We are a start-up with a new thin-film process for 200 mm wafers. Our first customers run pilot lines and need a vacuum cluster tool, which moves wafers automatically between process chambers without letting air in.

1. We need 12 tools a year. The first go straight to users, so no part may wait for production tooling.
2. Each tool has three plasma chambers and two ports for the customer's load locks. Wafers are to SEMI M1.
3. Port openings are 222 x 32 mm (SEMI E21). The load locks' wafer plane is 970 to 1,000 mm above the floor, depending on the site.
4. The handling carries 1 kg, for wafers and test carriers. A move from a port into any chamber, doors included, takes 20 s at most. Wafers arrive turned at random and must be aligned first; that time is extra.
5. Each chamber holds the wafer at 120 °C, takes up to 600 W of RF at 13.56 MHz, and stays at or below 0.02 mbar with 100 sccm of gas.
6. One chamber can be vented, within 2 minutes, and opened while the others keep running.
7. Users can see the wafer during handling and in each chamber.
8. If power or air fails, closed chambers keep their vacuum and nothing drops. Gas, RF and heat stop if vacuum, cooling water or extract is lost.
9. Service loads up to 300 N are lifted without outside equipment, under a 2.6 m ceiling.
10. The tool rolls into place. Limits are 800 kg, a footprint of 1.9 x 1.8 m, and a height of 2.0 m in transit.
11. Sites supply single-phase 208 V (3 kW), deionised water (3 l/min, up to 4 bar), air at 6 bar and extract at 250 Pa. They also provide RF generators, backing pumps and the gas supply.

The designer's answer:

**Six faces round one robot**

Three chambers and two ports need five openings. In a line of chambers, wafers for the far ones would pass through the near ones, and opening one would cut off those behind it. I choose a central hub with six faces: chambers at 0, 60 and 120°, ports at 240 and 300°, and a window on the sixth.

The hub face is 285 mm from the centre. A 59 mm valve, a 41 mm adapter and half a 430 mm chamber base put each chamber's centre at 600 mm, which sets the robot's reach.

A frog-leg arm is the first candidate. Its wrist can't reliably pass over the shoulder, because both pairs of links line up there. In a cavity of 240 mm radius the retracted wafer's centre must lie within 140 mm, so the stroke is 460 mm and each link at least 230 mm. With a half-width of 28 mm, the elbow would sweep 258 mm and hit the wall.

A single arm with two 180 mm links can fold its wrist behind the shoulder. Its forearm then sweeps 234.5 mm and the wafer's edge 233.5 mm. Steel bands keep the blade radial: 1:1 to the elbow, then from a fixed 22 mm pulley to a 44 mm one at the wrist.

Two frameless motors are stacked under the hub, directly on coaxial 304 shafts. Geared motors outside would need rotary vacuum seals. Here the motors and bearings run in vacuum, and the only moving seal to the air is a welded bellows. The price is dry or vacuum-greased bearings.

- **Shoulder:** 1 kg at 640 mm plus the arm is about 0.55 kg m². The rated 6 N m reaches 120°/s in 0.19 s. The tilting moment is about 10 N m; over bearings 63 mm apart that is 160 N each.
- **Elbow:** moving 1.4 kg at 3 m/s² takes 4 N x 0.36 m = 1.4 N m, shared by both motors. I limit the elbow to 5.5 N m: 250 N on a 4 x 0.1 mm strip is 625 MPa, and bending round the pulley adds 440 MPa. Hence high-yield 301. The wrist's 22 mm pulley bends an equal strip to 880 MPa, so both bands' fatigue lives must be worked out before release.
- **Lift:** air on the 70 mm mean bellows diameter pushes up with 390 N, and the moving weight takes some of that back. A 0.32 N m motor on a 4 mm lead gives 450 N at 90% efficiency. The screw stands 104 mm off the guides, so each guide has two bushings 105 mm apart.

The blade is 3 mm 5052 sheet, 70 mm wide. Its holder reaches to 110 mm from the wafer's centre, so 1 kg bends the blade itself only about 0.4 mm there. Three FKM pads hold the wafer by friction; 3 m/s² takes a coefficient of 0.31, still to be measured.

The hub is milled from 6061 plate. Its lid is 30 mm acrylic, because a metal lid would hide the wafer and blind the sensors above it. Atmosphere stresses it to 8.6 MPa. I expect creep to reach 5 mm of sag, while the raised arm passes 7 mm below a flat lid. Two millimetres remain, or one if the lift overruns, so the sag needs regular measuring. Creep and crazing must first be worked out from the acrylic's long-term values, and the lid thickened if they demand it.

**Doors that stay shut without air**

With a chamber open, atmosphere pushes its door off the seat with 1,000 N (9,900 mm² inside the seal). A door pressed by air would leak when the air failed. Springs press mine with 2,200 N, and four pistons draw it back with 2,750 N at 4.9 bar. It moves 3 mm off its seat before dropping 55 mm, so the seal never slides. Lowered, everything lies 12 mm below the slot. A chamber or right-port door comes out downwards with the chamber in place.

**The plasma chambers**

The pump could stand beside the chamber, but its 242 mm flange would widen the tool from about 1.67 to 1.91 m. Underneath are the heaters and wafer pins. It therefore stands inverted on top, above a throttle and a gate valve.

At 100 sccm the gas load is 1.7 mbar l/s. A 330 l/s pump behind about 170 mm of 100 mm bore gives some 170 l/s, hence 0.010 mbar. A 70 l/s pump would give 0.024 mbar even without the neck.

If a rotor bursts, I allow for 2,000 N m. Eight M8 claw bolts at 72.5 mm radius each take 3.4 kN, or 95 MPa in shear. The claws below the gate valve sit in milled seats. Claws above it would hold the pump by clamping friction alone, so the pump has an ISO-F flange, held by nuts on eight M8 studs, which on the same circle again take 95 MPa. The cone's six M5 screws take most, 168 MPa; A2-70 yields at about 260 MPa in shear, so they must be of that grade. Any height that its maker adds comes off the 15 mm by which a lifted pump clears the tallest gauge, so its drawing must be checked before ordering.

Base, wall ring, dome and cone are 6061, milled or turned from solid. At 36 chambers a year castings would need patterns, and porosity would leak. The wall ring's water channel is electron-beam welded outside the vacuum seal, so no seal separates water from vacuum. That weld needs a specialist.

The pedestal is both electrode and heater, so it floats between PTFE rings. A stainless ring leads its heat to a water-cooled cover. I estimate 4.7 W/K in all, or 450 W at 120 °C. If all 600 W of RF became heat in the pedestal, it would settle near 150 °C and trip the cut-outs.

**Lifting a pump off a 1.8 m tower**

A pump with its cage weighs about 21 kg. A floor crane is ruled out, so a 700 mm lifting column at the rear carries a slewing jib and trolley. A limiter stops it at 375 N on the hook. At full outreach, with the jib's weight, that makes 650 N m against the column's 800, and 104 MPa in the 40 mm slew pin, whose 304 yields at 205. The frame holds the column at its foot and 774 mm higher, with about 840 N at each.

Lift is tight: the pump rises only 147 mm. Its underside then passes the tallest gauge by 15 mm, with the gauge's lead unplugged. A complete chamber top is too heavy and comes off piece by piece.

The frame is TIG-welded 304 box tube, 50 x 3 mm. Welding won't hold the chambers' height closely enough, so each base stands on 15 mm shims faced to measurement. Six 200 kg casters carry the tool. On an uneven floor three may bear all 800 kg, 267 kg each, so stronger ones must replace them. The feet jack it up by 35 mm.

**Wiring, assembly and service**

Motors, drives, pumps, throttle and gate valves, gauges and the lifting column are bought. Servo cables hang in a loop for the lift, and coiled cords follow the crane. Air tubes and leads run in rings under the hub. The gas flow controllers and shut-off valves sit in two extracted boxes.

The robot drive is built separately and screwed under the hub, which is lowered onto its posts. The arm goes in from above, then valves and ports. Chamber bases slide against their valves, and the towers, crane and boxes follow. Pins locate the joints from hub to cone.

**Against the brief**

1. No tooling: met for made parts. Delivery of bought parts is unconfirmed.
2. Chambers and ports: met. The front port's face has only M4 threads 4 mm deep, so a load lock there must stand on its own frame. The robot sets a wafer's centre only 145 to 150 mm beyond a port's face. Whether the buyer's load locks suit both is still to be asked.
3. Openings and height: met, 222 x 32 mm, and 968 to 1,003 mm.
4. Transfer: about 15 s at rated speeds with one step after another, before ramps. This and whole-arm sag at 1 kg are to be tested. The aligner is in the front port, so wafers from the right port make a detour.
5. Process: 0.010 mbar calculated. Holding 120 °C at 600 W is to be tested, and fails if over 450 W stays in the pedestal. The wafer itself misses 120 °C: it lies loose, and gas and radiation carry under 0.5 W/K from it to the pedestal, so the plasma overheats it. It must be clamped, with helium behind it, whose pressure and leak into the chamber have to be worked out. The pedestal must then run cooler than the wafer, and each 10 K takes 47 W off the 450 W it can shed, so the stainless ring under it must be sized again. Sites supply generators but no matches, so a 3.2 kg RF match hangs under each chamber.
6. Venting: 22 l at 20 l/min takes about 70 s; met by calculation. The spring-held door isolates the open chamber. Cooling water runs through the chambers in series, so the open one's wall ring and lift cover must stay connected.
7. View: met, through the lid and quartz-backed side windows. In the chambers the view is shallow, and the ring round the wafer hides its near edge.
8. Failures: doors stay sealed, the lift's 0.32 N m brake outdoes the bellows' 0.25 N m, and the crane's screw locks itself. Hard-wired switches cut gas, RF and heat. To be proved by test.
9. Lifting: 300 N met. The raised crane stands about 2.35 m high. It lowers a pump only to between 0.84 and 0.88 m above the floor, so each tool comes with its own cart, which takes it there on a deck 0.90 m high and bears 50 kg.
10. Moving: about 1.7 x 1.6 m and 1.81 m high, met; to roll safely it needs the stronger casters. Mass is estimated at 687 kg, to be weighed.
11. Supplies: heaters 1,800 W, pumps 290 W, actuators 350 W and controls 240 W make 2,680 W. That leaves 320 W for the robot and losses, but the robot can draw 310 W and the supplies lose more than 10 W. The heaters must therefore be held back while it moves; to be measured. Air is met, with 4.9 of 6 bar. Extract should give the gas boxes 100 Pa of suction, twice what their switches need. At 3 l/min the water warms by 13 K if each chamber gives it 900 W. It carries copper from the brass fittings, which pits the aluminium channels, so these fittings must become stainless.

The model that follows doesn't have the wafer's clamp, its helium cooling, the pedestal's new heat path, the stronger casters, the stainless water fittings or the cart. I hold back its release until they are in it and the lives of the bands and the lid are worked out.

design.py (build123d, millimetres) builds the pieces and their assembly, and ends with product, the parts list, where each made piece names the folder of its shop programs. Its other words: bodies: what moves as one, the first standing still; joins: how the copies of a body hold; joints: a tree, each at 0 in the pose drawn; stops: copies that meet at the end of a range; couples: gears, screws, belts and cables; springs: their two ends; cables: drawn only; order: each copy with the way it comes from, and how far; show: about six seconds of the product at work; carries: the load of its use; yearly: how many are made in a year; spec: the ratings, loads, sizes and flows of such a product; drives: what moves each axis; tools: tool points with their payload. Part 1 of 7:

FILE: design.py
"""Three-chamber vacuum cluster tool for 200 mm wafers: frame, hub with wafer robot, slit valves, process modules and service crane."""
import functools
import math
from contextlib import contextmanager

from build123d import *


def circle(radius, count, start=0):
    return [polar(radius, start + k * 360 / count) for k in range(count)]


def polar(radius, angle):
    return radius * math.cos(math.radians(angle)), radius * math.sin(math.radians(angle))


def grid(us, vs):
    return [(u, v) for u in us for v in vs]


def both(size):
    return -size, size


CENTRE = [(0, 0)]
UP, DOWN, OUT, IN, LEFT, RIGHT = (0, 0, 1), (0, 0, -1), (1, 0, 0), (-1, 0, 0), (0, 1, 0), (0, -1, 0)
PITCH = {3: 0.5, 4: 0.7, 5: 0.8, 6: 1, 8: 1.25, 10: 1.5, 12: 1.75, 16: 2, 20: 2.5}
TAP_DRILL = {3: 2.5, 4: 3.3, 5: 4.2, 6: 5, 8: 6.8, 10: 8.5, 12: 10.2, 16: 14, 20: 17.5}
CLEARANCE = {3: 3.4, 4: 4.5, 5: 5.5, 6: 6.6, 8: 9, 10: 11, 12: 13.5, 16: 17.5, 20: 22}
HEAD = {3: 5.5, 4: 7, 5: 8.5, 6: 10, 8: 13, 10: 16, 12: 18}  # ISO 4762
COUNTERBORE = {3: 6.5, 4: 8, 5: 10, 6: 11, 8: 15, 10: 18}
COUNTERSINK = 2.24  # ISO 10642 head, in thread diameters
LEAD_IN = 0.5
DOWEL, DOWEL_DEPTH, DOWEL_PRESS, DOWEL_PLAY, DIAMOND_LAND = 6, 8.5, 0.02, 0.03, 0.8  # locating pins in H7 holes: shank p6, head e7

# ---- Frame
TUBE, TUBE_WALL, TUBE_R = 50, 3, 4
GUARD, GUARD_WALL, GUARD_R, GUARD_TOP = 30, 2, 3, 385
FRAME_WIDTH, FRAME_FRONT = 1050, -420
RAIL_BOTTOM = 110
RAIL_TOP = RAIL_BOTTOM + TUBE
POST_X = (FRAME_WIDTH - TUBE) / 2
POST_RADIUS = POST_X / math.cos(math.radians(30))
POST_Y = POST_RADIUS / 2
FRAME_BACK = POST_RADIUS + TUBE / 2
FRAME_DEPTH, FRAME_MIDDLE = FRAME_BACK - FRAME_FRONT, (FRAME_BACK + FRAME_FRONT) / 2
POST_TOP, PLATE = 878, 12
HUB_POST_RADIUS, HUB_POST_ANGLES = 275, (90, 210, 270, 330)
CROSS_X = polar(HUB_POST_RADIUS, 30)[0]
HUB_PAD, HUB_PAD_SCREWS = 10, grid([-13], both(48))
FOOT_SPAN = 2 * (FRAME_MIDDLE + POST_Y)
FOOT_THREAD, FOOT_HEIGHT, FOOT_RAISED, FOOT_NUT = 16, 145, 40, 8  # a foot jacks the frame 35 mm with its pad's whole thread engaged
RIVET_NUT, RIVET_HEAD = 7, 0.5
PANEL_NUTS, HUB_POST_NUT = grid([0], (255, 620)), [(0, 432)]  # spare rivet nuts in the front of the posts, above the rails
CASTER_PAD, CASTER_SCREWS, CASTER_WHEEL, CASTER_TRAIL = 6, grid(both(31), both(31)), 80, 25
CASTER_TOP = RAIL_BOTTOM - CASTER_PAD
CASTER_X, CASTER_Y = 380, 110
CASTERS = [(-CASTER_X, FRAME_FRONT + TUBE / 2, -75), (CASTER_X, FRAME_FRONT + TUBE / 2, -40), (-POST_X, CASTER_Y, -100), (POST_X, CASTER_Y, 170), (-CASTER_X, POST_RADIUS, -90), (CASTER_X, POST_RADIUS, 90)]  # x, y, swivel
DUCT_LENGTH, DUCT_SCREWS = 660, (100, 560)
TIE_MOUNT, TIE_MOUNTS = 4, grid((-446, -248, 150, 455), [FRAME_FRONT + 17])

# ---- Pumping lines, with ISO 2861 KF 32 flanges
PIPE, PIPE_WALL, PIPE_BEND, PIPE_Y = 32, 2, 50, -230
UPPER_PIPE, LOWER_PIPE, UPPER_JOINT, LOWER_JOINT = 262, 198, 262, 220
KF_RIM, KF_LENGTH, KF_GAP, KF_REGISTER = 55, 15, 4, 34
KF_REACH = KF_LENGTH + KF_GAP / 2
LARGE_TUBE, LARGE_BORE, LARGE_REGISTER, HOSE_FLANGE = 44, 40, 41, 20  # KF 40 has the rim and the clamp of KF 32
PIPES = {
    "Upper left pipe": [(UPPER_JOINT - KF_REACH, PIPE_Y, UPPER_PIPE), (-572, PIPE_Y, UPPER_PIPE), (-566, -410, 305), (-591, -410, 1033), (-645, -500, 1055)],
    "Lower left pipe": [(LOWER_JOINT - KF_REACH, PIPE_Y, LOWER_PIPE), (-575, PIPE_Y, LOWER_PIPE), (-568, -470, 188), (-474, -470, 279), (-479, -470, 550), (-484, -575, 565)],
    "Upper right pipe": [(UPPER_JOINT + KF_REACH, PIPE_Y, UPPER_PIPE), (580, PIPE_Y, UPPER_PIPE), (570, -390, 270), (548, -390, 1028), (662, -390, 1030)],
    "Lower right pipe": [(LOWER_JOINT + KF_REACH, PIPE_Y, LOWER_PIPE), (598, PIPE_Y, LOWER_PIPE), (575, -445, 168), (503, -455, 268), (514, -455, 512), (519, -537, 541)],
}
PIPE_SEATS = (LOWER_PIPE - RAIL_TOP, UPPER_PIPE - RAIL_TOP)
CLIP_DEPTH, CLIP_GAP, STAND_LAP, CLIP_SCREW = 28, 1, 30, [(0, sum(PIPE_SEATS) / 2)]

# ---- Hub
HUB_FLAT, HUB_BOTTOM, HUB_HEIGHT = 285, 900, 113
HUB_TOP = HUB_BOTTOM + HUB_HEIGHT
HUB_CAVITY, HUB_FLOOR, HUB_BORE = 480, 20, 70
WAFER_PLANE, WAFER, WAFER_THICK = 968, 200, 0.725  # SEMI M1 wafer
MODULE_ANGLES, PORT_ANGLE, FRONT_ANGLE, WINDOW_ANGLE = (0, 60, 120), 300, 240, 180
LID_FLAT, LID_CORNER, LID_THICK = 255, 280, 30  # under vacuum the lid bears 8.6 MPa and creeps to 5 mm of sag; the arm stays 7 below it
LID_CLAMP_ANGLES, LID_CLAMP_SCREWS = (30, 90, 150), grid([294], both(14))
SENSOR_RADIUS, SENSOR_SCREWS, SENSOR_HEIGHT = 170, grid([0], both(11)), 22
HUB_PORT_RADIUS, HUB_VALVE, HUB_VALVE_FLANGE, HUB_VALVE_SCREWS = 212, 130, 10, circle(36, 4, 45)
HUB_WINDOW_Z, HUB_WINDOW_SCREWS = (-64, HUB_TOP - WAFER_PLANE), grid([0], (-53, 37))  # from the wafer plane; a screw in the middle of each long edge keeps the pane on its seal
SWITCH_HEIGHT, SWITCH_SCREWS = 16, grid([24], both(9))  # from the roller's tip

# ---- Slit valves and ports; heights count from the wafer plane
VALVE_WIDTH, VALVE_Z = 290, (-123, 47)
SLOT = (222, 32)  # wafer slot of a 200 mm module, SEMI E21
PASSAGE, PASSAGE_Z, ALIGNER_ROOM = 244, (-28, 20), 102
VALVE_COVER, VALVE_BODY, BONNET = 8, 51, 13
VALVE_THICK = VALVE_COVER + VALVE_BODY
DOOR_ROOM, DOOR_ROOM_WIDTH, DOOR_ROOM_Z = 41, 252, (-88, 30)
DOOR_WAY, DOOR_SUMP, FACE_SINK = (14, 250), (64, 6), 12
FACE_SCREWS = grid(both(137), (-53, 17))
FACE_DOWELS = grid(both(137), [-18])
FRONT_SCREWS = grid(both(137), (-70, 3))
COVER_SCREWS = grid(both(78), [-108])
TOP_ROW, LOW_PAIR = grid(range(-120, 121, 30), [39]), grid(both(137), [-78])
ADAPTER_SCREWS = grid((-120, -60, 60, 120), [39])
BASE_SCREWS = grid(both(134), (-43, 17))
PORT_HOLES = grid(range(-120, 121, 60), (32, -76))
DOOR, DOOR_WIDTH, DOOR_HEIGHT, DOOR_RISE, DOOR_PRESS = 12, 244, 52, 55, 3
RAM, RAM_SCREWS, PRESS_FACE, PRESS_Z, PRESS_PLAY, ROD_HOLE = 3, grid(both(100), [0]), 12.5, (-32, 27), 0.08, 13
PRESS_WIDTH, PRESS_PISTON, PRESS_RELIEF, ROD_SOCKET, ROD_STUD = 246, 44, 7, 7, 9
ROD_X = DOOR_ROOM - DOOR - RAM - DOOR_PRESS - PRESS_FACE
CYLINDER_SCREWS, BONNET_SCREWS, CYLINDER_LENGTH = grid([VALVE_COVER + 15], both(49)), grid([VALVE_COVER + 15], both(105)) + grid([VALVE_COVER + 36], both(137)), 190
TUNNEL, TUNNEL_FLANGE, TUNNEL_Z, TUNNEL_SINK = 151, 13, (-90, 47), 13
CYLINDER_DEPTH, SOLENOID_SCREWS = 52, grid([25], (-146, -106))
ADAPTER = 41
FRONT_Z, ALIGNER_HOUSING = (-98, 40), 154
CHUCK_AT, CHUCK, CHUCK_TOP, CHUCK_FOOT, CHUCK_STROKE = (55, 16), 26, -10, -27, 15  # sunk, so that the blade passes over it
LEG, LEG_X, LEG_Y, LEG_HEIGHT = 28, (55, 203), both(108), 118
LEG_SCREWS, CRADLE_SCREWS, CRADLE = (126, 146), (75, 192), 10
LEG_WAY, LEG_PORT_Z = (87, 3), -35
FRONT_ROD = ALIGNER_HOUSING + ROD_X
FRONT_CYLINDER_SCREWS, VENT_BLOCK_SCREWS, BRACKET_SCREWS = grid([FRONT_ROD], both(45)), grid((135, 175), [150]), grid([CHUCK_AT[0]], (8, 66))
PORT_PINS = grid((20, 140), both(132))
DRIVER_AT, DRIVER_SCREWS, DRIVER_HEIGHT = (62, -54), grid([0], both(31)), 26
HUB_GAUGE_AT, FRONT_SOLENOID_AT, CRADLE_WAYS = [(22, -78)], (170, 45), [(108, -55), (112, 20)]

# ---- Wafer robot; heights are with the lift down
LINK, BLADE_REACH, FOLDED = 180, 340, -35  # FOLDED: the links' angle past square, retracted
ELBOW_RANGE, ELBOW_STOP, ELBOW_STOP_RADIUS, PORT_REACH = (-1, 184), 4, 16, 640  # at PORT_REACH the wafer is 45 clear of a port's face
LIFT_STROKE, LIFT_OVERRUN, LIFT_LEAD = 35, 1, 4
DRIVE_FLANGE, DRIVE_FLANGE_D, DRIVE_SCREWS = 18, 256, [polar(116, a) for a in (30, 150, 210, 330)]
GUIDE, GUIDES, SCREW_AT = 16, grid(both(100), [0]), (0, 104)
BUSH_SCREWS, BUSH_D, BUSH_LENGTH, BUSH_FLANGE = circle(19, 4, 45), 28, 70, 6
LOWER_BUSH, EAR = 37, 48
COLLAR, GUIDE_FLAT, GUIDE_FLAT_WIDTH = 12, 1.5, 5.2
NUT_SCREWS, SUPPORT_SCREWS, MOUNT_SCREWS, MOTOR_SCREWS = circle(16, 2), circle(21, 4, 45), circle(35, 2), circle(23, 2, 45)
BELLOWS_SCREWS, BELLOWS_FLANGE, BELLOWS_SINK = circle(49, 4, 45), 8, 6
CARRIAGE_TOP, CARRIAGE = 818, 20
STAGE_D, STAGE, STAGE_PLATE, STAGE_FLANGE, STAGE_CAP, STAGE_SCREWS, STAGE_TURN, SPIGOT = 164, 95, 18, 7, 8, circle(74, 6), 30, 4
STAGE_TOPS = (CARRIAGE_TOP - CARRIAGE, CARRIAGE_TOP - CARRIAGE - STAGE - STAGE_PLATE)
STATOR_D, STATOR, STATOR_SEAT, AIR_GAP_D, ROTOR_BORE, ROTOR = 120, 44, -56, 80, 60, 30
MAIN_BEARING, PILOT_BEARING, ARM_BEARING = (50, 65, 7), (20, 32, 7), (15, 24, 5)  # 6810, 6804, 6802; all run in vacuum, dry or with PFPE grease
LOWER_BEARING, UPPER_BEARING, ENCODER_ROOF, SHAFT_FOOT, ROTOR_SEAT = -67, -SPIGOT, -71, -80, -49  # from a stage's top
DISC_SCREWS, DISC_PILOT, READER_SCREWS = circle(18.5, 3), 30, grid([-51], both(9))
FOOT_PLATE_TOP, FOOT_PLATE, MOUNT = 576, 15, 56
DRIVE_COVER, DRIVE_COVER_ARC, DRIVE_COVER_ANGLES, DRIVE_WAYS = 1.5, 178, (50, 130, 230, 310), [polar(108, a) for a in (228, 315)]
ARM_BOTTOM, UPPER_ARM, FOREARM, ARM_COVER, ARM_GAP = 922, 19, 14, 3, 1
FOREARM_BOTTOM = ARM_BOTTOM + UPPER_ARM + ARM_COVER + ARM_GAP
HOLDER_BOTTOM = FOREARM_BOTTOM + FOREARM + ARM_COVER + ARM_GAP
UPPER_ARM_WIDTH, FOREARM_WIDTH, UPPER_ARM_FLOOR, FOREARM_FLOOR = 62, 56, 6, 4
PULLEY, NECK, PILOT, BAND = 44, 42, 27, 0.3
ELBOW_BUCKLE, WRIST_BUCKLE = 125, 90  # where each band's turnbuckle lies along its link, retracted
SHOULDER_SCREWS, HUB_SCREWS, ARM_COVER_SCREWS = circle(20.5, 6), circle(17.5, 4, 45), grid((48, 90, 132), [0])
INNER_SHAFT_TOP, TANG, ARM_PRELOAD = 935, 12, 0.08
BLADE, BLADE_WIDTH, BLADE_SCREWS, HOLDER = 3, 70, grid((200, 222), (-22, 0, 22)), 8
BLADE_ROOT, HOLDER_END = 192, 230
PAD, PADS = 1, [(BLADE_REACH - 75, 0)] + grid([BLADE_REACH + 65], both(25))

# ---- Process modules
MODULE_RADIUS, BASE_BOTTOM, BASE, BASE_HALF, BASE_END = 600, 905, 95, 215, 228
CHAMBER_BORE, BASE_FLOOR = 340, 20
BASE_FEET, GAS_BOX_SCREWS, DUCT_FOOT_SCREWS = grid([-100], both(195)), grid([195], both(40)), grid([218], both(90))
SERVICE_PORTS, VALVE_STUDS = grid((-95, -58, 70), [50]), grid((-190, 175), [50])  # in the base's back: vacuum switch, gauge and vent valve; the foreline valve on either side
WINDOW_Z, WINDOW_SCREWS, WINDOW = 47, grid((-78, 0, 78), both(31)), 12
QUARTZ, QUARTZ_THICK = (145, 52), 6
RING, RING_D, TIE_SCREWS = 105, 425, circle(210, 4, 45)
WATER_ANGLES, WATER_SCREWS, WATER_PORT, WATER_FACE = (150, 175), grid(both(15), [60]), [(0, 24)], 238
CHANNEL_RADIUS, CHANNEL, CHANNEL_DEPTH, CHANNEL_COVER, CHANNEL_COVER_WIDTH, CHANNEL_REBATE = 191, 12, 32, 4, 16, 10
RING_DOWELS, DOME_DOWELS, CONE_DOWELS = [polar(191, 166), polar(203.5, 346)], circle(188, 2, 50), circle(120, 2)
SPARE_ANGLES, SPARE_HOLES, BASE_SPARE_HOLES, DOME_SPARE_ANGLE = (163, 240, 250), grid(both(5), (22, 44)), grid((180, 215), (38, 82)), 229
RING_POST_ANGLE, RING_POSTS, DOME_ELBOW_ANGLE = 333, grid([0], (54, 92)), 55
DOME, DOME_D, DOME_ROOF, DOME_SCREWS = 83, 403, 18, circle(188, 6, 20)
GAUGE_PORTS, GAS_PORT = [polar(163, a) for a in both(45)], polar(153, 235)
SIGHT_Z, SIGHT_FLAT, STUB_Z, HOSE_ANGLE, BYPASS_ANGLE, BYPASS_RADIUS = 56, 196, 32, 243, 276, 254
SIGHT_SCREWS, SIGHT_SLIT, SIGHT_PANE = grid(both(34), [SIGHT_Z]), (48, 12), (60, 24)
STUB_FACE, BULKHEAD, BULKHEAD_THICK, BULKHEAD_SCREWS = 199.5, 50, 6, grid(both(20), [0])
GAS_RING_SCREWS = circle(128, 4, 0)
CONE, CONE_SCREWS, NECK_BORE, NECK_SCREWS = 55, circle(139.5, 6, 30), 100, circle(72.5, 8, 22.5)  # ISO 1609 DN 100
THROTTLE, SPOOL, GATE, GATE_STROKE = 30, 46, 73, 105
CLAW_FLANGE_D, CLAW_FLANGE, CLAW_HOOK, CENTRING_D, CENTRING_DEPTH, CENTRING_GAP, NECK_TUBE = 130, 12, 1.5, 102, 4.5, 4, 108  # ISO 1609, ISO-K DN 100
BOLT_FLANGE_D, CLAW_RADIUS, CLAW_ANGLES = 165, 72.5, [22.5 + 45 * k for k in range(8)]  # ISO 1609, ISO-F DN 100
CLAW_WIDTH, CLAW_NOSE, CLAW_PLAY = 16, 4, 0.4
NECK_SCREW, LOW_HEAD = 50, 5  # DIN 7984 M8
DRUM_NECK, DRUM, DRUM_D, DRUM_WALL, DRUM_FLANGE, CAP, CAP_D = 43, 131, 222, 4, 25, 18, 242
CAP_SCREWS, RIB_SCREWS, FORELINE_RADIUS, FORELINE_ANGLE = circle(113, 6, 30), circle(50, 4, 45), 89, 85
RIBBED, RIBBED_D, RIB_PITCH = 103, 123, 7
CAP_PORTS, DUCT_AT, DUCT_D, DUCT_HEIGHT = (240, 338), (292, 0), 100, 500
DUCT_FLOOR, DUCT_INLETS = 4, grid([DUCT_AT[0]], both(22))
CAGE_RODS, CAGE, CAGE_PLATE = circle(100, 3), 128, 8
PEDESTAL_D, PEDESTAL_Z, PEDESTAL_ROOM, PEDESTAL_SCREWS = 210, (-27, 47), 140, circle(139, 6)  # from the base's underside
PEDESTAL_FOOT, PEDESTAL_FLANGE_D, PEDESTAL_FLANGE, PEDESTAL_BORE = 180, 250, 12, 223
INSULATION, INSULATOR_D, CLAMP_D, CLAMP_BORE, CLAMP_LIP = 6, 262, 292, 200, 8
LIFT_COVER, LIFT_COVER_SCREWS, LIFTER_SCREWS, HEATERS = 25, circle(83, 4, 45), circle(27, 2), circle(82, 2)
HEAT_BREAK, HEAT_BREAK_D, CAN_UNIONS = 12, 155, [(82, -12), (70, -52)]
COOLER_RADIUS, COOLER_ENDS, COOLER, COOLER_DEPTH, COOLER_COVER, COOLER_COVER_WIDTH = 55, (205, 245), 9, 19, 8, 18  # the lift cover's water channel
HEATER, HEATER_FLANGE, HEATER_SCREW = 100, 2, [(0, 12)]
LIFT_PINS, LIFT_PIN_HOLE, PIN_STROKE, SPIDER, SPIDER_Z = circle(60, 3), 3.97, 25, 6, -7
CAN_D, CAN, CAN_WALL, CAN_ANGLES, CAN_WAY, MATCH_SCREWS = 220, 217, 1.5, (30, 150, 270), (-30, -60), grid((-75, -10), [40])
TERMINALS_AT, TERMINAL_SCREWS, TERMINAL_HEIGHT = (40, -35), grid([0], both(32)), 22
RELAY_AT, RELAY_SCREWS, RELAY_HEIGHT, CAN_EARTH, RF_WAY = (45, 45), grid(both(24), [0]), 30, (-70, -10), polar(70, 130)
FILTER_AT, FILTER_SCREWS, FILTER_HEIGHT = (2, -8), grid([0], both(26)), 34
CAN_SWITCH_ANGLE, FLOOR_SWITCH_ANGLE = 15, 90
RING_Z = BASE_BOTTOM + BASE
DOME_Z = RING_Z + RING
CONE_Z = DOME_Z + DOME
THROTTLE_Z = CONE_Z + CONE
SPOOL_Z = THROTTLE_Z + THROTTLE
GATE_Z = SPOOL_Z + SPOOL
DRUM_Z = GATE_Z + GATE
CAP_Z = DRUM_Z + DRUM_NECK + DRUM + DRUM_FLANGE
GATE_HEADINGS, TOWER_HEADINGS, EYE_HEADINGS = (180, 265, 265), (24, 2, 57), (-25, 35, 50)

# ---- Crane
COLUMN_AT, COLUMN_D, COLUMN_SCREWS, COLUMN_TOP, CRANE_STROKE = (0, 680), 70, circle(24, 4, 45), 1375, 700  # foot and stroke
JIB_HEADING, SLEW, SLEW_STOP_RADIUS, SLEW_PIN, SLEW_SHANK = 268, 120, 36, 40, 70
SLEW_BUSH, SLEW_COLLAR, SLEW_PLAY, BAR_FLAT, DRAG_AT = 46, 54, 0.06, 1.5, [(35, 0)]
JIB_BOTTOM, JIB_HEAD, JIB_HEAD_X, BAR, BAR_Z, BAR_SOCKET, JIB_END = 1390, 180, (-48, 105), 35, (49, 146), 55, 1235
TROLLEY_AT, TROLLEY, TROLLEY_WIDTH, TROLLEY_HEIGHT, TROLLEY_BORE, CHEEK = 340, 100, 133, 102, 52.03, 6
CORD_BRACKET, CORD_BRACKET_SCREWS, CORD_EYE_AT, CORD_EYE_DROP, PENDANT_DROP = 4, grid([24], both(28)), (70, 52), 12, 86
TROLLEY_SCREWS, CHEEK_SCREWS, SADDLE, END_PLATE = grid([0], both(34)), grid(both(38), (20, 82)), 80, 25

# ---- Boxes
SHEET, LID_LIP, LID_PLAY, CORNER_GAP = 2, 18, 0.25, 0.2
LOW_BOX, LOW_BOX_AT, BEARER, LOW_BOX_SCREWS = (415, 395, 130), (-478, 18), 6, grid(both(175), both(100))
FAN, FAN_DEPTH, FAN_BORE, FAN_HUB, FAN_STRUT, FAN_PITCH = 80, 15, 76, 32, 3, 71.5  # standard 80 mm fan frame
FAN_AT, AIR_INLET_AT, GRILLE_HOLE, GRILLE_PITCH, GRILLE_RINGS = (88, 52), (-88, 52), 9, 11, 3  # in the low box's inner wall
CONTROL_BOX, CONTROL_BOX_AT, CONTROL_BOX_SCREWS = (340, 250, 90), (-642, 972), grid(both(120), [60]) + grid((-156, 20), [25])
GAS_BOX, GAS_BOX_X, GAS_BOX_Z, GAS_BOX_HOLES, INTERLOCK_SCREWS = (436, 140, 83), 762, 655, grid(both(170), [51]), grid((62, 136), [40])
METER_Z = 825
BOX_BRACKET, CLEAT, CLEAT_SCREWS = 10, 20, grid([8], (15, 51))
GAS_BOX_PORT, AIR_HOLE, AIR_HOLES, GASKET, GASKET_WIDTH, HOSE_SPIGOT = [(-190, 45)], 12, grid([176], (18, 36, 54)), 3, 10, 30  # all but the port
BOARD, BOARD_THICK, BOARD_CORNER, BOARD_HOLES, STANDOFF = (100, 70), 1.6, 3, grid(both(45), both(30)), 6
BOARDS_AT, PORT_BOARD_AT = grid((-110, -30, 50), [-55]), (80, 0)
# what the boxes hold: size, and where each stands on its box's floor
UNITS = {
    "Servo drive": ((110, 40, 100), grid([120], (-150, -65, -15))),
    "Motor supply": ((215, 115, 50), [(-55, -72)]),
    "Control supply": ((160, 97, 40), [(-90, 45)]),
    "Actuator supply": ((220, 62, 31), [(-80, 150)]),
    "Fuse block": ((78, 40, 50), [(30, 27)]),
    "Crane limiter": ((60, 45, 40), [(30, 75)]),
    "Safety relay": ((100, 45, 100), [(120, 40)]),
    "Contactor": ((80, 45, 90), [(120, 140)]),
    "Module contactor": ((45, 50, 58), grid((-70, -20, 30), [-161])),
    "Controller": ((150, 90, 50), [(-70, 60)]),
    "Valve manifold": ((110, 70, 50), [(90, 60)]),
    "Dump valve": ((60, 40, 55), [(125, -75)]),
    "Flow controller": ((105, 38, 70), grid(both(85), [-25])),
    "Gas valve": ((50, 30, 60), grid(both(85), [20])),
}
UNIT_SCREW_INSET = 12

# ---- FKM O-rings: width and height of the centre line, its corner radius, cord
SEALS = {
    "Lid seal": (492, 492, 246, 3.5), "Passage seal": (257, 61, 18, 3.5), "Door room seal": (260, 127, 13, 2), "Slot seal": (234, 44, 22, 3.5),
    "Chamber seal": (352, 352, 176, 3.5), "Cone seal": (222, 222, 111, 3.5), "Neck seal": (112, 112, 56, 3.5), "Pedestal seal": (236, 236, 118, 3.5),
    "Window seal": (138, 46, 23, 3.5), "Lift cover seal": (148, 148, 74, 2), "Drive seal": (80, 80, 40, 2), "Bellows seal": (70, 70, 35, 2),
    "Stage seal": (130, 130, 65, 2), "Sight seal": (55, 19, 9.5, 2), "Rod seal": (26, 26, 13, 2), "Water port seal": (11, 11, 5.5, 2),
    "Stem seal": (17, 17, 8.5, 2), "Door way seal": (20, 256, 10, 2), "Rod tip seal": (11, 11, 5.5, 2), "Chuck ring": (21, 21, 10.5, 2),
    "Pump port seal": (50, 50, 25, 2),
}
GROOVES = {3.5: (4.7, 2.7), 2: (2.7, 1.5)}  # width and depth by cord

ALUMINIUM, SHEET_ALUMINIUM, STAINLESS, STEEL_SHEET = "aluminium 6061-T6", "aluminium 5052-H32", "stainless steel 304", "steel DC01"
BLACK, GREY, CREAM, GREEN, YELLOW = "black plastic", "#a4a8b0 plastic", "#e0d083 paint", "#7fd020 paint", "#f2c80f paint"


# ======== Features

def spanned(size):
    return size if isinstance(size, tuple) else both(size / 2)


def outline(width, height, radius=0):
    if not radius:
        Rectangle(width, height)
    elif 2 * radius == width == height:
        Circle(radius)
    elif 2 * radius == min(width, height):
        SlotOverall(max(width, height), 2 * radius, rotation=90 * (height > width))
    else:
        RectangleRounded(width, height, radius)


def slab(x, y, z, radius=0, about=Axis.Z, mode=Mode.ADD):
    """A block between limits (a single size is centred), with the edges along one axis rounded."""
    plane, sizes = {Axis.Z: (Plane.XY, (x, y, z)), Axis.X: (Plane.YZ, (y, z, x)), Axis.Y: (Plane.ZX, (z, x, y))}[about]
    u, v, w = map(spanned, sizes)
    with BuildSketch(plane.offset(w[0])) as sketch:
        with Locations((sum(u) / 2, sum(v) / 2)):
            outline(u[1] - u[0], v[1] - v[0], radius)
    extrude(sketch.sketch, w[1] - w[0], dir=plane.z_dir, mode=mode)


def pocket(x, y, z, radius=0, about=Axis.Z):
    slab(x, y, z, radius, about, Mode.SUBTRACT)


def prism(points, span, radius=0, plane=Plane.XY, mode=Mode.ADD):
    with BuildSketch(plane.offset(span[0])) as sketch:
        Polygon(*points, align=None)
        if radius:
            fillet(sketch.vertices(), radius)
    extrude(sketch.sketch, span[1] - span[0], dir=plane.z_dir, mode=mode)


def turned(outside, inside=None, lead=LEAD_IN, mode=Mode.ADD):
    """A body of revolution about Z from (diameter, height) corners, bottom to top, with its rims chamfered."""
    inside = inside or [(0, outside[0][1]), (0, outside[-1][1])]
    with BuildSketch(Plane.XZ) as sketch:
        Polygon(*[(d / 2, z) for d, z in outside + inside[::-1]], align=None)
        rims = [Vector(d / 2, z) for d, z in (outside[0], outside[-1], inside[0], inside[-1]) if d]
        if lead:
            chamfer([v for v in sketch.vertices() if any((Vector(v) - rim).length < 1e-6 for rim in rims)], lead)
    revolve(sketch.sketch, Axis.Z, mode=mode)


def steps(bottom, *stages):
    """The corners of a stepped profile: each stage is (diameter, the height at which it ends)."""
    heights = [bottom] + [z for _, z in stages]
    return [corner for (d, top), low in zip(stages, heights) for corner in ((d, low), (d, top))]


def seats(spots, way, level):
    """Places on a face at that level, for holes and screws that go in along way."""
    axis = [abs(k) for k in way].index(1)
    across = OUT if axis else LEFT
    return [Plane((*spot[:axis], level, *spot[axis:]), x_dir=across, z_dir=-Vector(way)).location for spot in spots]


def swung(places, *angles):
    return [Rot(0, 0, angle) * place for angle in angles for place in places]


def shifted(spots, *centres):
    return [(x + u, y + v) for x, y in centres for u, v in spots]


def pegs(places, diameter, length, mode=Mode.ADD):
    with Locations(*places):
        Cylinder(diameter / 2, length, align=(Align.CENTER, Align.CENTER, Align.MAX), mode=mode)


def hexes(places, flats, length):
    with BuildSketch(*[Plane(place) for place in places]) as sketch:
        RegularPolygon(flats / 2, 6, major_radius=False)
    extrude(sketch.sketch, -length)


def disc(diameter, low, high, spots=CENTRE, mode=Mode.ADD):
    pegs(seats(spots, DOWN, high), diameter, high - low, mode)


def bore(diameter, low, high, spots=CENTRE):
    disc(diameter, low, high, spots, Mode.SUBTRACT)


def holes(places, diameter, depth):
    pegs(places, diameter, depth, Mode.SUBTRACT)


def tapped(places, thread, depth):
    """Blind threads, drilled three pitches deeper."""
    holes(places, thread, depth)
    holes(places, TAP_DRILL[thread], depth + math.ceil(3 * PITCH[thread]))


def cleared(places, thread, depth, sunk=0):
    holes(places, CLEARANCE[thread], depth)
    if sunk:
        holes(places, COUNTERBORE[thread], sunk)


def reamed(places, diameter, depth):
    """Blind H7 holes, drilled 2 deeper."""
    holes(places, diameter, depth)
    holes(places, diameter - 0.2, depth + 2)


def dowelled(places):
    reamed(places, DOWEL, DOWEL_DEPTH)


def countersunk(places, thread, depth):
    cleared(places, thread, depth)
    with Locations(*places):
        Cone(0, COUNTERSINK * thread / 2, COUNTERSINK * thread / 2, align=(Align.CENTER, Align.CENTER, Align.MAX), mode=Mode.SUBTRACT)


def groove(seal, places):
    width, height, radius, cord = SEALS[seal]
    wide, deep = GROOVES[cord]
    with BuildSketch(*[Plane(place) for place in places]) as outer:
        outline(width + wide, height + wide, radius + wide / 2)
    with BuildSketch(*[Plane(place) for place in places]) as inner:
        outline(width - wide, height - wide, radius - wide / 2)
    extrude(outer.sketch - inner.sketch, -deep, mode=Mode.SUBTRACT)


def box_tube(size, wall, radius, length, mitres=()):
    """Box tube along X, centred; the ends named in mitres are cut back at 45 degrees toward +Y."""
    slab(length, size, size, radius, Axis.X)
    pocket(length, size - 2 * wall, size - 2 * wall, radius - wall, Axis.X)
    for end in mitres:
        prism([(end * (length / 2 + 1), -size / 2 - 1), (end * (length / 2 + 1), size / 2 + 1), (end * (length / 2 - size - 1), size / 2 + 1)], both(size), mode=Mode.SUBTRACT)


def tray(length, width, height, closed=False):
    """A floor with four walls folded up from it, on an inside radius of one thickness. closed: above the bends the walls run on, corner to corner, to be welded."""
    bend = 2 * SHEET
    for plane, across, along in ((Plane.XZ, length, width), (Plane.YZ, width, length)):
        with BuildSketch(plane) as section:
            for inset, mode in ((0, Mode.ADD), (SHEET, Mode.SUBTRACT)):
                with Locations((0, height)):
                    RectangleRounded(across - 2 * inset, 2 * (height - inset), bend - inset, mode=mode)
            with Locations((0, 2 * height)):
                Rectangle(2 * across, 2 * height, mode=Mode.SUBTRACT)
        extrude(section.sketch, along / 2 - bend, both=True)
        if closed:
            with BuildSketch(plane) as walls:
                with Locations(*grid(both((across - SHEET) / 2), [(bend + height) / 2])):
                    Rectangle(SHEET, height - bend)
            extrude(walls.sketch, along / 2 - SHEET - CORNER_GAP, both=True)


# ======== The list of pieces

PIECES, MAKERS = {}, {}


def made(name, material, finish=None):
    def enter(make):
        PIECES[name] = {"folder": make.__name__.removeprefix("make_"), "material": material, "finish": finish or material}
        MAKERS[name] = make
        return make
    return enter


def bought(name, sold_as, finish, grams, material=None, threads=(), **more):
    def enter(make):
        PIECES[name] = {"bought": sold_as, "finish": finish, "grams": grams, **more}
        if material:
            PIECES[name]["material"] = material
        if threads:
            PIECES[name]["threads"] = list(threads)
        MAKERS[name] = make
        return make
    return enter


def threads(places, thread, depth, male=False, pitch=None):
    return [{"male": male, "d": thread, "pitch": pitch or PITCH[thread], "from": list(place.position), "to": list((place * Pos(0, 0, -depth)).position)} for place in places]


def make_screw(standard, thread, length):
    with BuildPart() as screw:
        if standard in ("ISO4762", "DIN7984"):
            head = thread if standard == "ISO4762" else LOW_HEAD
            turned([(0.8 * thread, -length), (thread, 0.1 * thread - length), (thread, 0), (HEAD[thread], 0), (HEAD[thread], head - 0.1 * thread), (0.9 * HEAD[thread], head)], lead=0)
        elif standard == "ISO7380":
            turned([(0.8 * thread, -length), (thread, 0.1 * thread - length), (thread, 0), (1.9 * thread, 0), (1.9 * thread, 0.1 * thread), (1.6 * thread, 0.3 * thread), (0.8 * thread, 0.55 * thread)], lead=0)
        elif standard == "ISO10642":
            turned([(0.8 * thread, -length), (thread, 0.1 * thread - length), (thread, (1 - COUNTERSINK) * thread / 2), (COUNTERSINK * thread, 0)], lead=0)
        else:
            turned([(0.8 * thread, -length), (thread, 0.1 * thread - length), (thread, 0)], lead=0)
        with BuildSketch(Plane.XY.offset(screw.part.bounding_box().max.Z)):
            RegularPolygon({"ISO4762": 0.4, "ISO4026": 0.25}.get(standard, 0.31) * thread, 6, major_radius=False)
        extrude(amount=-0.45 * thread, mode=Mode.SUBTRACT)
    return screw.part


def make_nut(thread, flats, height):
    with BuildPart() as nut:
        hexes(seats(CENTRE, UP, 0), flats, height)
        bore(thread, 0, height)
    return nut.part


def make_ring(outside, inside, height, lead=0):
    with BuildPart() as ring:
        turned(steps(0, (outside, height)), steps(0, (inside, height)), lead)
    return ring.part


def make_dowel(diameter, length):
    with BuildPart() as pin:
        turned(steps(0, (diameter, length)))
    return pin.part


def make_locating_pin(length, diamond):
    """A diamond head bears only on two lands, across X."""
    with BuildPart() as pin:
        shank, head, neck = DOWEL + DOWEL_PRESS, DOWEL - DOWEL_PLAY, DOWEL_DEPTH - 0.5
        turned([(shank - 0.6, 0), (shank, 0.5), (shank, neck), (head, neck), (head, length - 2), (head - 1, length)], lead=0)
        if diamond:
            with BuildSketch(Plane.XY.offset(neck)):
                Circle(DOWEL)
                land, waist = DIAMOND_LAND / 2, DOWEL / 3
                Polygon((waist, 0), (land, DOWEL / 2), (-land, DOWEL / 2), (-waist, 0), (-land, -DOWEL / 2), (land, -DOWEL / 2), align=None, mode=Mode.SUBTRACT)
            extrude(amount=length, mode=Mode.SUBTRACT)
    return pin.part


def make_grommet(hole, inside, wall):
    with BuildPart() as grommet:
        turned(steps(-wall - 2, (hole + 2, -wall), (hole, 0), (hole + 5, 2)), steps(-wall - 2, (inside, 2)), lead=0)
    return grommet.part


def make_main_bearing(which):
    shaft, seat, width = MAIN_BEARING
    with BuildPart() as ring:
        if which == "inner":
            turned(steps(0, (shaft + 5, 2), (seat - 3.5, width - 2), (shaft + 5, width)), steps(0, (shaft, width)), lead=0.3)
        else:
            turned(steps(0, (seat, width)), steps(0, (seat - 5, 1.98), (seat - 3.46, width - 1.98), (seat - 5, width)), lead=0.3)
    return ring.part


def make_seal(width, height, radius, cord):
    with BuildPart() as seal:
        if width == height:
            Torus(radius, cord / 2)
        else:
            with BuildSketch(mode=Mode.PRIVATE) as line:
                outline(width, height, radius)
            path = line.sketch.wire()
            with BuildSketch(Plane(path @ 0, z_dir=path % 0)):
                Circle(cord / 2)
            sweep(path=path)
    return seal.part


def standard(name, sold_as, make, *sizes, **more):
    PIECES[name], MAKERS[name] = {"bought": sold_as, **more}, functools.partial(make, *sizes)


def seal_length(width, height, radius, cord):
    return 2 * (width + height) - (8 - 2 * math.pi) * radius


SEAL_STRETCH = 1.015  # each ring is stretched onto its groove's inner wall, so that it stays in on upright and downward faces
for seal_name, sizes in SEALS.items():
    standard(seal_name, f"O-ring FKM {(seal_length(*sizes) / math.pi - GROOVES[sizes[3]][0]) / SEAL_STRETCH:.0f} x {sizes[3]}", make_seal, *sizes, finish="black rubber", material="rubber FKM")
for bearing_name, number, (shaft_d, seat_d, bearing_width) in (("Arm bearing", 6802, ARM_BEARING), ("Pilot bearing", 6804, PILOT_BEARING)):
    race = shaft_d + 0.32 * (seat_d - shaft_d)
    standard(f"{bearing_name} inner ring", f"BEARING {number}", make_ring, race, shaft_d, bearing_width, 0.3)
    standard(f"{bearing_name} outer ring", f"BEARING {number}", make_ring, seat_d, race + 0.2, bearing_width, 0.3)
for ring_name in ("inner", "outer"):
    standard(f"Main bearing {ring_name} ring", "thin-section ball bearing 6810, 50 x 65 x 7, dry lubricated", make_main_bearing, ring_name, finish="steel", grams=25)
standard("Eye nut", "ISO4032 M10", make_nut, 10, 16, 8.4)
standard("Regulator nut", "ISO4032 M8", make_nut, 8, 13, 6.8)
standard("Pump nut", "ISO4032 M8", make_nut, 8, 13, 6.8)
standard("Breaker nut", "ISO4035 M12", make_nut, 12, 18, 6)
standard("Bar nut", "ISO4032 M20", make_nut, 20, 30, 18)
standard("Pane washer", "ISO7089 M5", make_ring, 10, 5.3, 1)
standard("Window washer", "ISO7089 M6", make_ring, 12, 6.4, 1.6)
standard("Earth nut", "ISO4032 M5", make_nut, 5, 8, 4.7)
standard("Bar washer", "ISO7089 M20", make_ring, 37, 21, 3)
standard("Foot nut", "ISO4035 M16", make_nut, FOOT_THREAD, 24, FOOT_NUT)
standard("Standoff nut", "ISO4032 M3", make_nut, 3, 5.5, 2.4)
standard("Slew stop", "ISO4762 M10x12", make_screw, "ISO4762", 10, 12, finish="stainless steel")
standard("Neck screw", f"DIN 7984 low-head cap screw M8 x {NECK_SCREW}, A2-70", make_screw, "DIN7984", 8, NECK_SCREW, finish="stainless steel", grams=21, threads=threads(seats(CENTRE, DOWN, 22 - NECK_SCREW), 8, 22, True))


# ======== Frame

@made("Long rail", STAINLESS)
def make_long_rail():
    with BuildPart() as rail:
        box_tube(TUBE, TUBE_WALL, TUBE_R, FRAME_WIDTH, both(1))
    return rail.part


@made("Side rail", STAINLESS)
def make_side_rail():
    with BuildPart() as rail:
        box_tube(TUBE, TUBE_WALL, TUBE_R, FRAME_DEPTH, both(1))
        holes(seats(grid(both(FOOT_SPAN / 2), [0]), UP, -TUBE / 2), 20, TUBE)
    return rail.part


@made("Cross rail", STAINLESS)
def make_cross_rail():
    with BuildPart() as rail:
        box_tube(TUBE, TUBE_WALL, TUBE_R, FRAME_DEPTH - 2 * TUBE)
        holes(seats(CENTRE, UP, -TUBE / 2), 6, TUBE_WALL)  # vent
    return rail.part


@made("Tie rail", STAINLESS)
def make_tie_rail():
    with BuildPart() as rail:
        box_tube(TUBE, TUBE_WALL, TUBE_R, 2 * CROSS_X - TUBE)
        holes(seats(CENTRE, UP, -TUBE / 2), 20, TUBE)
    return rail.part


def post(top):
    slab(TUBE, TUBE, (0, top - RAIL_TOP), TUBE_R)
    pocket(TUBE - 2 * TUBE_WALL, TUBE - 2 * TUBE_WALL, (0, top - RAIL_TOP), TUBE_R - TUBE_WALL)


@made("Module post", STAINLESS)
def make_module_post():
    with BuildPart() as tube:
        post(POST_TOP)
        holes(seats([(0, GAS_BOX_Z - RAIL_TOP + u) for u, _ in GAS_BOX_HOLES], OUT, -TUBE / 2), RIVET_NUT, TUBE_WALL)
    return tube.part


@made("Front post", STAINLESS)
def make_front_post():
    with BuildPart() as tube:
        post(POST_TOP)
        holes(seats(PANEL_NUTS, LEFT, -TUBE / 2) + seats([(0, METER_Z - RAIL_TOP)], IN, TUBE / 2), RIVET_NUT, TUBE_WALL)
    return tube.part


@made("Hub post", STAINLESS)
def make_hub_post():
    with BuildPart() as tube:
        post(HUB_BOTTOM - HUB_PAD)
        holes(seats(grid([0], DUCT_SCREWS), IN, TUBE / 2) + seats(HUB_POST_NUT, RIGHT, TUBE / 2), RIVET_NUT, TUBE_WALL)
    return tube.part


@bought("Rivet nut", "thin-head blind rivet nut M5, stainless, grip 3", "stainless steel", 2, threads=threads(seats(CENTRE, DOWN, -3.5), 5, 8))
def make_rivet_nut():
    with BuildPart() as nut:
        turned(steps(-11.5, (RIVET_NUT, 0), (9, RIVET_HEAD)), steps(-11.5, (5, -3.5), (5.5, RIVET_HEAD)), lead=0)
    return nut.part


def guard(length, mitres=()):
    with BuildPart() as tube:
        box_tube(GUARD, GUARD_WALL, GUARD_R, length, mitres)
    return tube.part


GUARD_RETURN = -POST_Y - TUBE / 2 - FRAME_FRONT


@made("Guard rail", STAINLESS)
def make_guard_rail():
    return guard(FRAME_WIDTH, both(1))


@made("Guard return", STAINLESS)
def make_guard_return():
    return guard(GUARD_RETURN, [-1])


@made("Guard upright", STAINLESS)
def make_guard_upright():
    return guard(GUARD_TOP - GUARD - RAIL_TOP)


def foot_from_post():
    """Where a module's foot lies from the post beside it: inward, and to each side."""
    along, across = MODULE_RADIUS + BASE_FEET[1][0], BASE_FEET[1][1]
    out, side = polar(math.hypot(along, across), 30 - math.degrees(math.atan2(across, along)))
    return grid([out - POST_RADIUS], both(side))


def post_plate(reach):
    prism([(-68, -102), (-22, -102), (reach, -48), (reach, 48), (-22, 102), (-68, 102)], (0, PLATE), 8)
    bore(13, 0, PLATE, foot_from_post())


@made("Post plate", STAINLESS)
def make_post_plate():
    with BuildPart() as plate:
        post_plate(42)
    return plate.part


@made("Crane plate", STAINLESS)
def make_crane_plate():
    with BuildPart() as plate:
        post_plate(COLUMN_AT[1] - POST_RADIUS + 55)
        bore(COLUMN_D + 0.6, 0, PLATE, [(COLUMN_AT[1] - POST_RADIUS, 0)])
    return plate.part


@made("Column pad", STAINLESS)
def make_column_pad():
    with BuildPart() as pad:
        slab(120, (POST_RADIUS - COLUMN_AT[1] - 18, 50), (0, PLATE), 8)
        bore(CLEARANCE[8], 0, PLATE, COLUMN_SCREWS)
    return pad.part


@made("Hub pad", STAINLESS)
def make_hub_pad():
    with BuildPart() as pad:
        prism([(-40, -62), (14, -62), (39, -19), (39, 19), (14, 62), (-40, 62)], (0, HUB_PAD), 4)
        bore(11, 0, HUB_PAD, HUB_PAD_SCREWS)
    return pad.part


@made("Foot pad", STAINLESS)
def make_foot_pad():
    with BuildPart() as pad:
        slab(60, 36, (0, PLATE), 4)
        bore(FOOT_THREAD, 0, PLATE)
    return pad.part


@made("Caster pad", STAINLESS)
def make_caster_pad():
    with BuildPart() as pad:
        slab(84, 84, (0, CASTER_PAD), 6)
        bore(6, 0, CASTER_PAD, CASTER_SCREWS)
    return pad.part


@made("Box bearer", STAINLESS)
def make_box_bearer():
    with BuildPart() as bar:
        slab((-200, -CROSS_X - LOW_BOX_AT[0] + 10), 30, (0, BEARER), 4)
        bore(6, 0, BEARER, grid(both(LOW_BOX_SCREWS[-1][0]), [0]))
    return bar.part


@made("Box bracket", STAINLESS)
def make_box_bracket():
    edge, (back, middle) = -POST_X + 15, CONTROL_BOX_AT
    with BuildPart() as plate:
        prism([(edge, middle - 165), (edge, middle - 105), (back, middle - 105), (back, middle + 140), (back - 72, middle + 140), (back - 72, middle - 165)], (0, BOX_BRACKET), 6)
        bore(6, 0, BOX_BRACKET, [(back - v, middle + u) for u, v in CONTROL_BOX_SCREWS])
    return plate.part


def pipe_jaw(span, heights):
    slab(PLATE, span, heights, 0)
    holes(seats(grid([0], PIPE_SEATS), OUT, -PLATE / 2), PIPE, PLATE)


@made("Pipe stand", STAINLESS)
def make_pipe_stand():
    with BuildPart() as stand:
        pipe_jaw((-CLIP_DEPTH, 0), (-STAND_LAP, PIPE_SEATS[1] + CLIP_DEPTH))
        tapped(seats(CLIP_SCREW, RIGHT, 0), 6, 14)
    return stand.part


@made("Pipe clip", STAINLESS)
def make_pipe_clip():
    with BuildPart() as clip:
        pipe_jaw((CLIP_GAP, CLIP_DEPTH), (PIPE_SEATS[0] - CLIP_DEPTH, PIPE_SEATS[1] + CLIP_DEPTH))
        cleared(seats(CLIP_SCREW, RIGHT, CLIP_DEPTH), 6, CLIP_DEPTH)
    return clip.part


def pipe(name):
    corners = [Vector(p) - Vector(PIPES[name][0]) for p in PIPES[name]]
    with BuildPart() as tube:
        with BuildLine() as path:
            FilletPolyline(*corners, radius=PIPE_BEND)
        with BuildSketch(Plane(corners[0], z_dir=corners[1])):
            Circle(PIPE / 2)
            Circle(PIPE / 2 - PIPE_WALL, mode=Mode.SUBTRACT)
        sweep(path=path.line)
    return tube.part


@made("Upper left pipe", STAINLESS)
def make_upper_left_pipe():
    return pipe("Upper left pipe")


@made("Lower left pipe", STAINLESS)
def make_lower_left_pipe():
    return pipe("Lower left pipe")


@made("Upper right pipe", STAINLESS)
def make_upper_right_pipe():
    return pipe("Upper right pipe")


@made("Lower right pipe", STAINLESS)
def make_lower_right_pipe():
    return pipe("Lower right pipe")


@bought("Weld flange", "ISO 2861 KF 32 weld flange, 304", STAINLESS, 75, STAINLESS)
def make_weld_flange():
    with BuildPart() as flange:
        turned([(PIPE, 0), (PIPE, KF_LENGTH - 6), (KF_RIM, KF_LENGTH - 3), (KF_RIM, KF_LENGTH)], steps(0, (PIPE - 2 * PIPE_WALL, KF_LENGTH - 2.5), (KF_REGISTER + 0.2, KF_LENGTH)), lead=0)
    return flange.part


def centring_ring(register):
    with BuildPart() as ring:
        turned(steps(-2, (register, 0), (register + 3, KF_GAP), (register, KF_GAP + 2)), steps(-2, (register - 4, KF_GAP + 2)), lead=0)
        with Locations((0, 0, KF_GAP / 2)):
            Torus(register / 2 + 3, 2.5)
    return ring.part


@bought("Centring ring", "KF 32 centring ring with FKM O-ring", "black rubber", 10, "rubber FKM")
def make_centring_ring():
    return centring_ring(KF_REGISTER)


@bought("Large centring ring", "KF 40 centring ring with FKM O-ring", "black rubber", 12, "rubber FKM")
def make_large_centring_ring():
    return centring_ring(LARGE_REGISTER)


FLANGE_CLAMP = "KF 32/40 two-piece clamp with wing nut"

def clamp_half(side):
    rim, foot = KF_GAP / 2 + 3, KF_GAP / 2 + 3 + 3 * (KF_RIM - 46) / (KF_RIM - PIPE)
    turned(steps(-9, (65, 9)), [(46, -9), (46, -foot), (KF_RIM, -rim), (KF_RIM, rim), (46, foot), (46, 9)], lead=0)
    pocket(tuple(sorted((0, -side * 40))), 80, 20)


@bought("Clamp jaw", FLANGE_CLAMP, "stainless steel", 55, STAINLESS)
def make_clamp_jaw():
    with BuildPart() as clamp:
        clamp_half(-1)
    return clamp.part


@bought("Clamp latch", FLANGE_CLAMP, "stainless steel", 85, STAINLESS)
def make_clamp_latch():
    with BuildPart() as clamp:
        clamp_half(1)
        slab((30, 46), 18, 14, 3)
        pegs(seats([(39, 0)], RIGHT, 28), 6, 22)
        slab((27, 51), (24, 36), 3, 4)
    return clamp.part


CASTER = "swivel caster 80 mm, polyurethane tyre, 200 kg"


@bought("Caster plate", CASTER, "zinc steel", 250)
def make_caster_plate():
    with BuildPart() as plate:
        slab(76, 76, (-4, 0), 6)
        disc(58, -10, -4)
        bore(CLEARANCE[6], -4, 0, CASTER_SCREWS)
    return plate.part


@bought("Caster fork", CASTER, "zinc steel", 300)
def make_caster_fork():
    axle = CASTER_WHEEL / 2 - CASTER_TOP
    with BuildPart() as fork:
        disc(62, -17, -10)
        for side in ((-21, -18), (18, 21)):
            prism([(-25, -14), (CASTER_TRAIL - 12, axle - 14), (CASTER_TRAIL + 16, axle - 14), (25, -14)], side, 6, Plane.XZ)
        pegs(seats([(CASTER_TRAIL, axle)], LEFT, -25), 12, 50)
    return fork.part


@bought("Caster wheel", CASTER, "#4f8a24 plastic", 300)
def make_caster_wheel():
    with BuildPart() as wheel:
        disc(CASTER_WHEEL, -17, 17)
        fillet(wheel.edges().filter_by(GeomType.CIRCLE), 7)
        bore(12, -17, 17)
    return wheel.part


FOOT = "levelling foot M16 x 100, 80 mm, with rubber pad"


@bought("Levelling foot", FOOT, "stainless steel", 450, threads=threads(seats(CENTRE, DOWN, FOOT_HEIGHT), FOOT_THREAD, 100, True))
def make_levelling_foot():
    with BuildPart() as foot:
        turned([(84, 10), (84, 20), (70, 28), (26, 33), (FOOT_THREAD, 33), (FOOT_THREAD, FOOT_HEIGHT)])
        hexes(seats(CENTRE, UP, 33), 19, 10)
    return foot.part


@bought("Foot rubber", FOOT, "black rubber", 60)
def make_foot_rubber():
    with BuildPart() as pad:
        disc(80, 0, 10)
    return pad.part


@bought("Tie mount", "self-adhesive cable tie mount 25 x 25", "white plastic", 2, "nylon")
def make_tie_mount():
    with BuildPart() as mount:
        slab(25, 25, (0, 2), 2)
        slab(10, 10, (2, TIE_MOUNT), 1)
        pocket(4, 10, (2, 3))
    return mount.part


@bought("Cable duct", "slotted PVC wiring duct 25 x 40 x 660", "#6f747a plastic", 260, "PVC")
def make_cable_duct():
    with BuildPart() as duct:
        slab((0, 25), 40, (20, 20 + DUCT_LENGTH))
        pocket((2, 25), 36, (20, 20 + DUCT_LENGTH))
        holes(seats(grid([13], range(40, DUCT_LENGTH + 10, 20)), LEFT, -20), 10, 40)
        cleared(seats(grid([0], DUCT_SCREWS), IN, 2), 5, 2)
    return duct.part


# ======== Hub

def face_seats(spots, *angles):
    return swung(seats([(y, z + WAFER_PLANE - HUB_BOTTOM) for y, z in spots], IN, HUB_FLAT), *angles)


def passage(length, width):
    pocket(length, width, PASSAGE_Z, 12, Axis.X)


PASSAGE_MIDDLE, DOOR_ROOM_MIDDLE = [(0, sum(PASSAGE_Z) / 2)], [(0, sum(DOOR_ROOM_Z) / 2)]
FACES = range(0, 360, 60)
HUB_PORT, LID_SWITCH = swung(seats([(HUB_PORT_RADIUS, 0)], UP, 0) + seats([(LID_FLAT, 0)], DOWN, HUB_HEIGHT), MODULE_ANGLES[1])


def switch_screws(place, level=0):
    return [place * seat for seat in seats(SWITCH_SCREWS, DOWN, level)]


@made("Hub", ALUMINIUM)
def make_hub():
    with BuildPart() as hub:
        with BuildSketch():
            RegularPolygon(HUB_FLAT, 6, major_radius=False, rotation=30)
        extrude(amount=HUB_HEIGHT)
        bore(HUB_CAVITY, HUB_FLOOR, HUB_HEIGHT)
        bore(HUB_BORE, 0, HUB_FLOOR)
        with BuildSketch(*[Plane(place) for place in face_seats(PASSAGE_MIDDLE, *FACES)]):
            RectangleRounded(PASSAGE, PASSAGE_Z[1] - PASSAGE_Z[0], 12)
        extrude(amount=-90, mode=Mode.SUBTRACT)
        groove("Lid seal", seats(CENTRE, DOWN, HUB_HEIGHT))
        groove("Passage seal", face_seats(PASSAGE_MIDDLE, *FACES))
        tapped(face_seats(FACE_SCREWS, *FACES) + face_seats(HUB_WINDOW_SCREWS, WINDOW_ANGLE), 6, 15)
        dowelled(face_seats(FACE_DOWELS, *MODULE_ANGLES, PORT_ANGLE, FRONT_ANGLE))
        tapped(swung(seats(shifted(HUB_PAD_SCREWS, (HUB_POST_RADIUS, 0)), UP, 0), *HUB_POST_ANGLES), 8, 18)
        tapped(seats(DRIVE_SCREWS, UP, 0), 6, 14)
        tapped(swung(seats(LID_CLAMP_SCREWS, DOWN, HUB_HEIGHT), *LID_CLAMP_ANGLES), 6, 12)
        holes([HUB_PORT], LARGE_BORE, HUB_FLOOR)
        tapped([HUB_PORT * seat for seat in seats(HUB_VALVE_SCREWS, DOWN, 0)], 6, 12)
        tapped(switch_screws(LID_SWITCH), 4, 11)
    return hub.part


@made("Hub lid", "acrylic", "#3c3f58 clear")
def make_hub_lid():
    with BuildPart() as lid:
        with BuildSketch() as plan:
            RegularPolygon(LID_FLAT, 6, major_radius=False, rotation=30)
            RegularPolygon(LID_CORNER, 6, major_radius=False, mode=Mode.INTERSECT)
            fillet(plan.vertices(), 20)
        extrude(amount=LID_THICK)
        tapped(swung(seats(shifted(SENSOR_SCREWS, (SENSOR_RADIUS, 0)), DOWN, LID_THICK), *FACES), 4, 10)
    return lid.part


@made("Lid clamp", ALUMINIUM)
def make_lid_clamp():
    with BuildPart() as clamp:
        slab((-22, 22), 48, (0, LID_THICK + 14), 4)
        pocket((-22, 1), 48, (0, LID_THICK))
        cleared(seats(shifted(LID_CLAMP_SCREWS, (-LID_CORNER - 2, 0)), DOWN, LID_THICK + 14), 6, LID_THICK + 14, 4)
        tapped(seats(grid((-15, 2), [LID_THICK + 7]), RIGHT, 24), 3, 6)
    return clamp.part


@bought("Wafer sensor", "reflective photoelectric sensor 24 V PNP", BLACK, 30)
def make_wafer_sensor():
    with BuildPart() as sensor:
        slab(26, 32, (0, SENSOR_HEIGHT), 3)
        pegs(seats([(0, 12)], IN, 24), 12, 12)
        cleared(seats(SENSOR_SCREWS, DOWN, SENSOR_HEIGHT), 4, SENSOR_HEIGHT)
    return sensor.part


SWITCH_PLUG = seats([(14, 0)], DOWN, SWITCH_HEIGHT + 5)[0]


@bought("Cover switch", "safety limit switch with roller plunger, two contacts, 24 V 2 A", BLACK, 25)
def make_cover_switch():
    with BuildPart() as switch:
        slab((8, 29), 28, (0, SWITCH_HEIGHT), 2)
        pegs(seats([(0, SWITCH_HEIGHT / 2)], OUT, 4), 6, 4)
        pegs(seats([(3.5, SWITCH_HEIGHT / 2)], LEFT, -1.5), 7, 3)
        pegs([SWITCH_PLUG], 7, 5)
        bore(CLEARANCE[4], 0, SWITCH_HEIGHT, SWITCH_SCREWS)
    return switch.part


def large_flange(start, face):
    """A tube along Z that ends in an ISO 2861 KF 40 flange."""
    taper = 3 * (KF_RIM - LARGE_TUBE) / (KF_RIM - PIPE)
    turned([(LARGE_TUBE, start), (LARGE_TUBE, face - 3 - taper), (KF_RIM, face - 3), (KF_RIM, face)], steps(start, (LARGE_BORE, face - 2.5), (LARGE_REGISTER + 0.2, face)), lead=0)


HUB_VALVE_PLUG, HUB_VALVE_AIR = seats([(0, 118)], DOWN, 64)[0], seats([(0, 106)], DOWN, 64)[0]


# The hub is pumped through this valve and 0.75 m of KF 40 hose, which pass 30 l/s at 0.1 mbar: with a 10 l/s pump its time constant is 3.3 s, and 1 sccm holds it at 0.002 mbar.
# The small roughing valve on the front port only starts a pump-down gently.
@bought("Hub valve", "in-line valve, KF 40 to a four-bolt flange, shut by a spring, opened by 4.9 bar air, with 24 V 2 W pilot solenoid", "aluminium", 900)
def make_hub_valve():
    with BuildPart() as valve:
        turned(steps(0, (86, HUB_VALVE_FLANGE), (LARGE_TUBE, 22), (58, HUB_VALVE - HOSE_FLANGE)))
        large_flange(HUB_VALVE - HOSE_FLANGE, HUB_VALVE)
        pegs(seats([(0, 44)], LEFT, 0), 36, 42)
        pegs(seats([(0, 44)], LEFT, 42), 54, 56)
        slab(22, (98, 124), (24, HUB_VALVE_PLUG.position.Z), 2)
        bore(LARGE_BORE, 0, HUB_VALVE)
        groove("Pump port seal", seats(CENTRE, UP, 0))
        bore(CLEARANCE[6], 0, HUB_VALVE_FLANGE, HUB_VALVE_SCREWS)
    return valve.part


@bought("Large hose flange", "KF 40 hose flange", STAINLESS, 65, STAINLESS)
def make_large_hose_flange():
    with BuildPart() as flange:
        large_flange(-HOSE_FLANGE, 0)
    return flange.part


@made("Hub window", "acrylic", "clear")
def make_hub_window():
    with BuildPart() as pane:
        slab((0, 15), VALVE_WIDTH + 6, HUB_WINDOW_Z, 8, Axis.X)
        cleared(seats(FACE_SCREWS + HUB_WINDOW_SCREWS, IN, 15), 6, 15)
    return pane.part


# ======== Slit valves and ports: X points out of the hub, Z counts from the wafer plane

def slot(length):
    pocket(length, *SLOT, SLOT[1] / 2, Axis.X)


@made("Valve cover", ALUMINIUM)
def make_valve_cover():
    with BuildPart() as cover:
        slab((0, VALVE_COVER), VALVE_WIDTH, VALVE_Z)
        passage((0, VALVE_COVER), SLOT[0])
        cleared(seats(FACE_SCREWS + COVER_SCREWS, OUT, 0), 6, VALVE_COVER)
        holes(seats(FACE_DOWELS, OUT, 0), DOWEL, VALVE_COVER)
    return cover.part
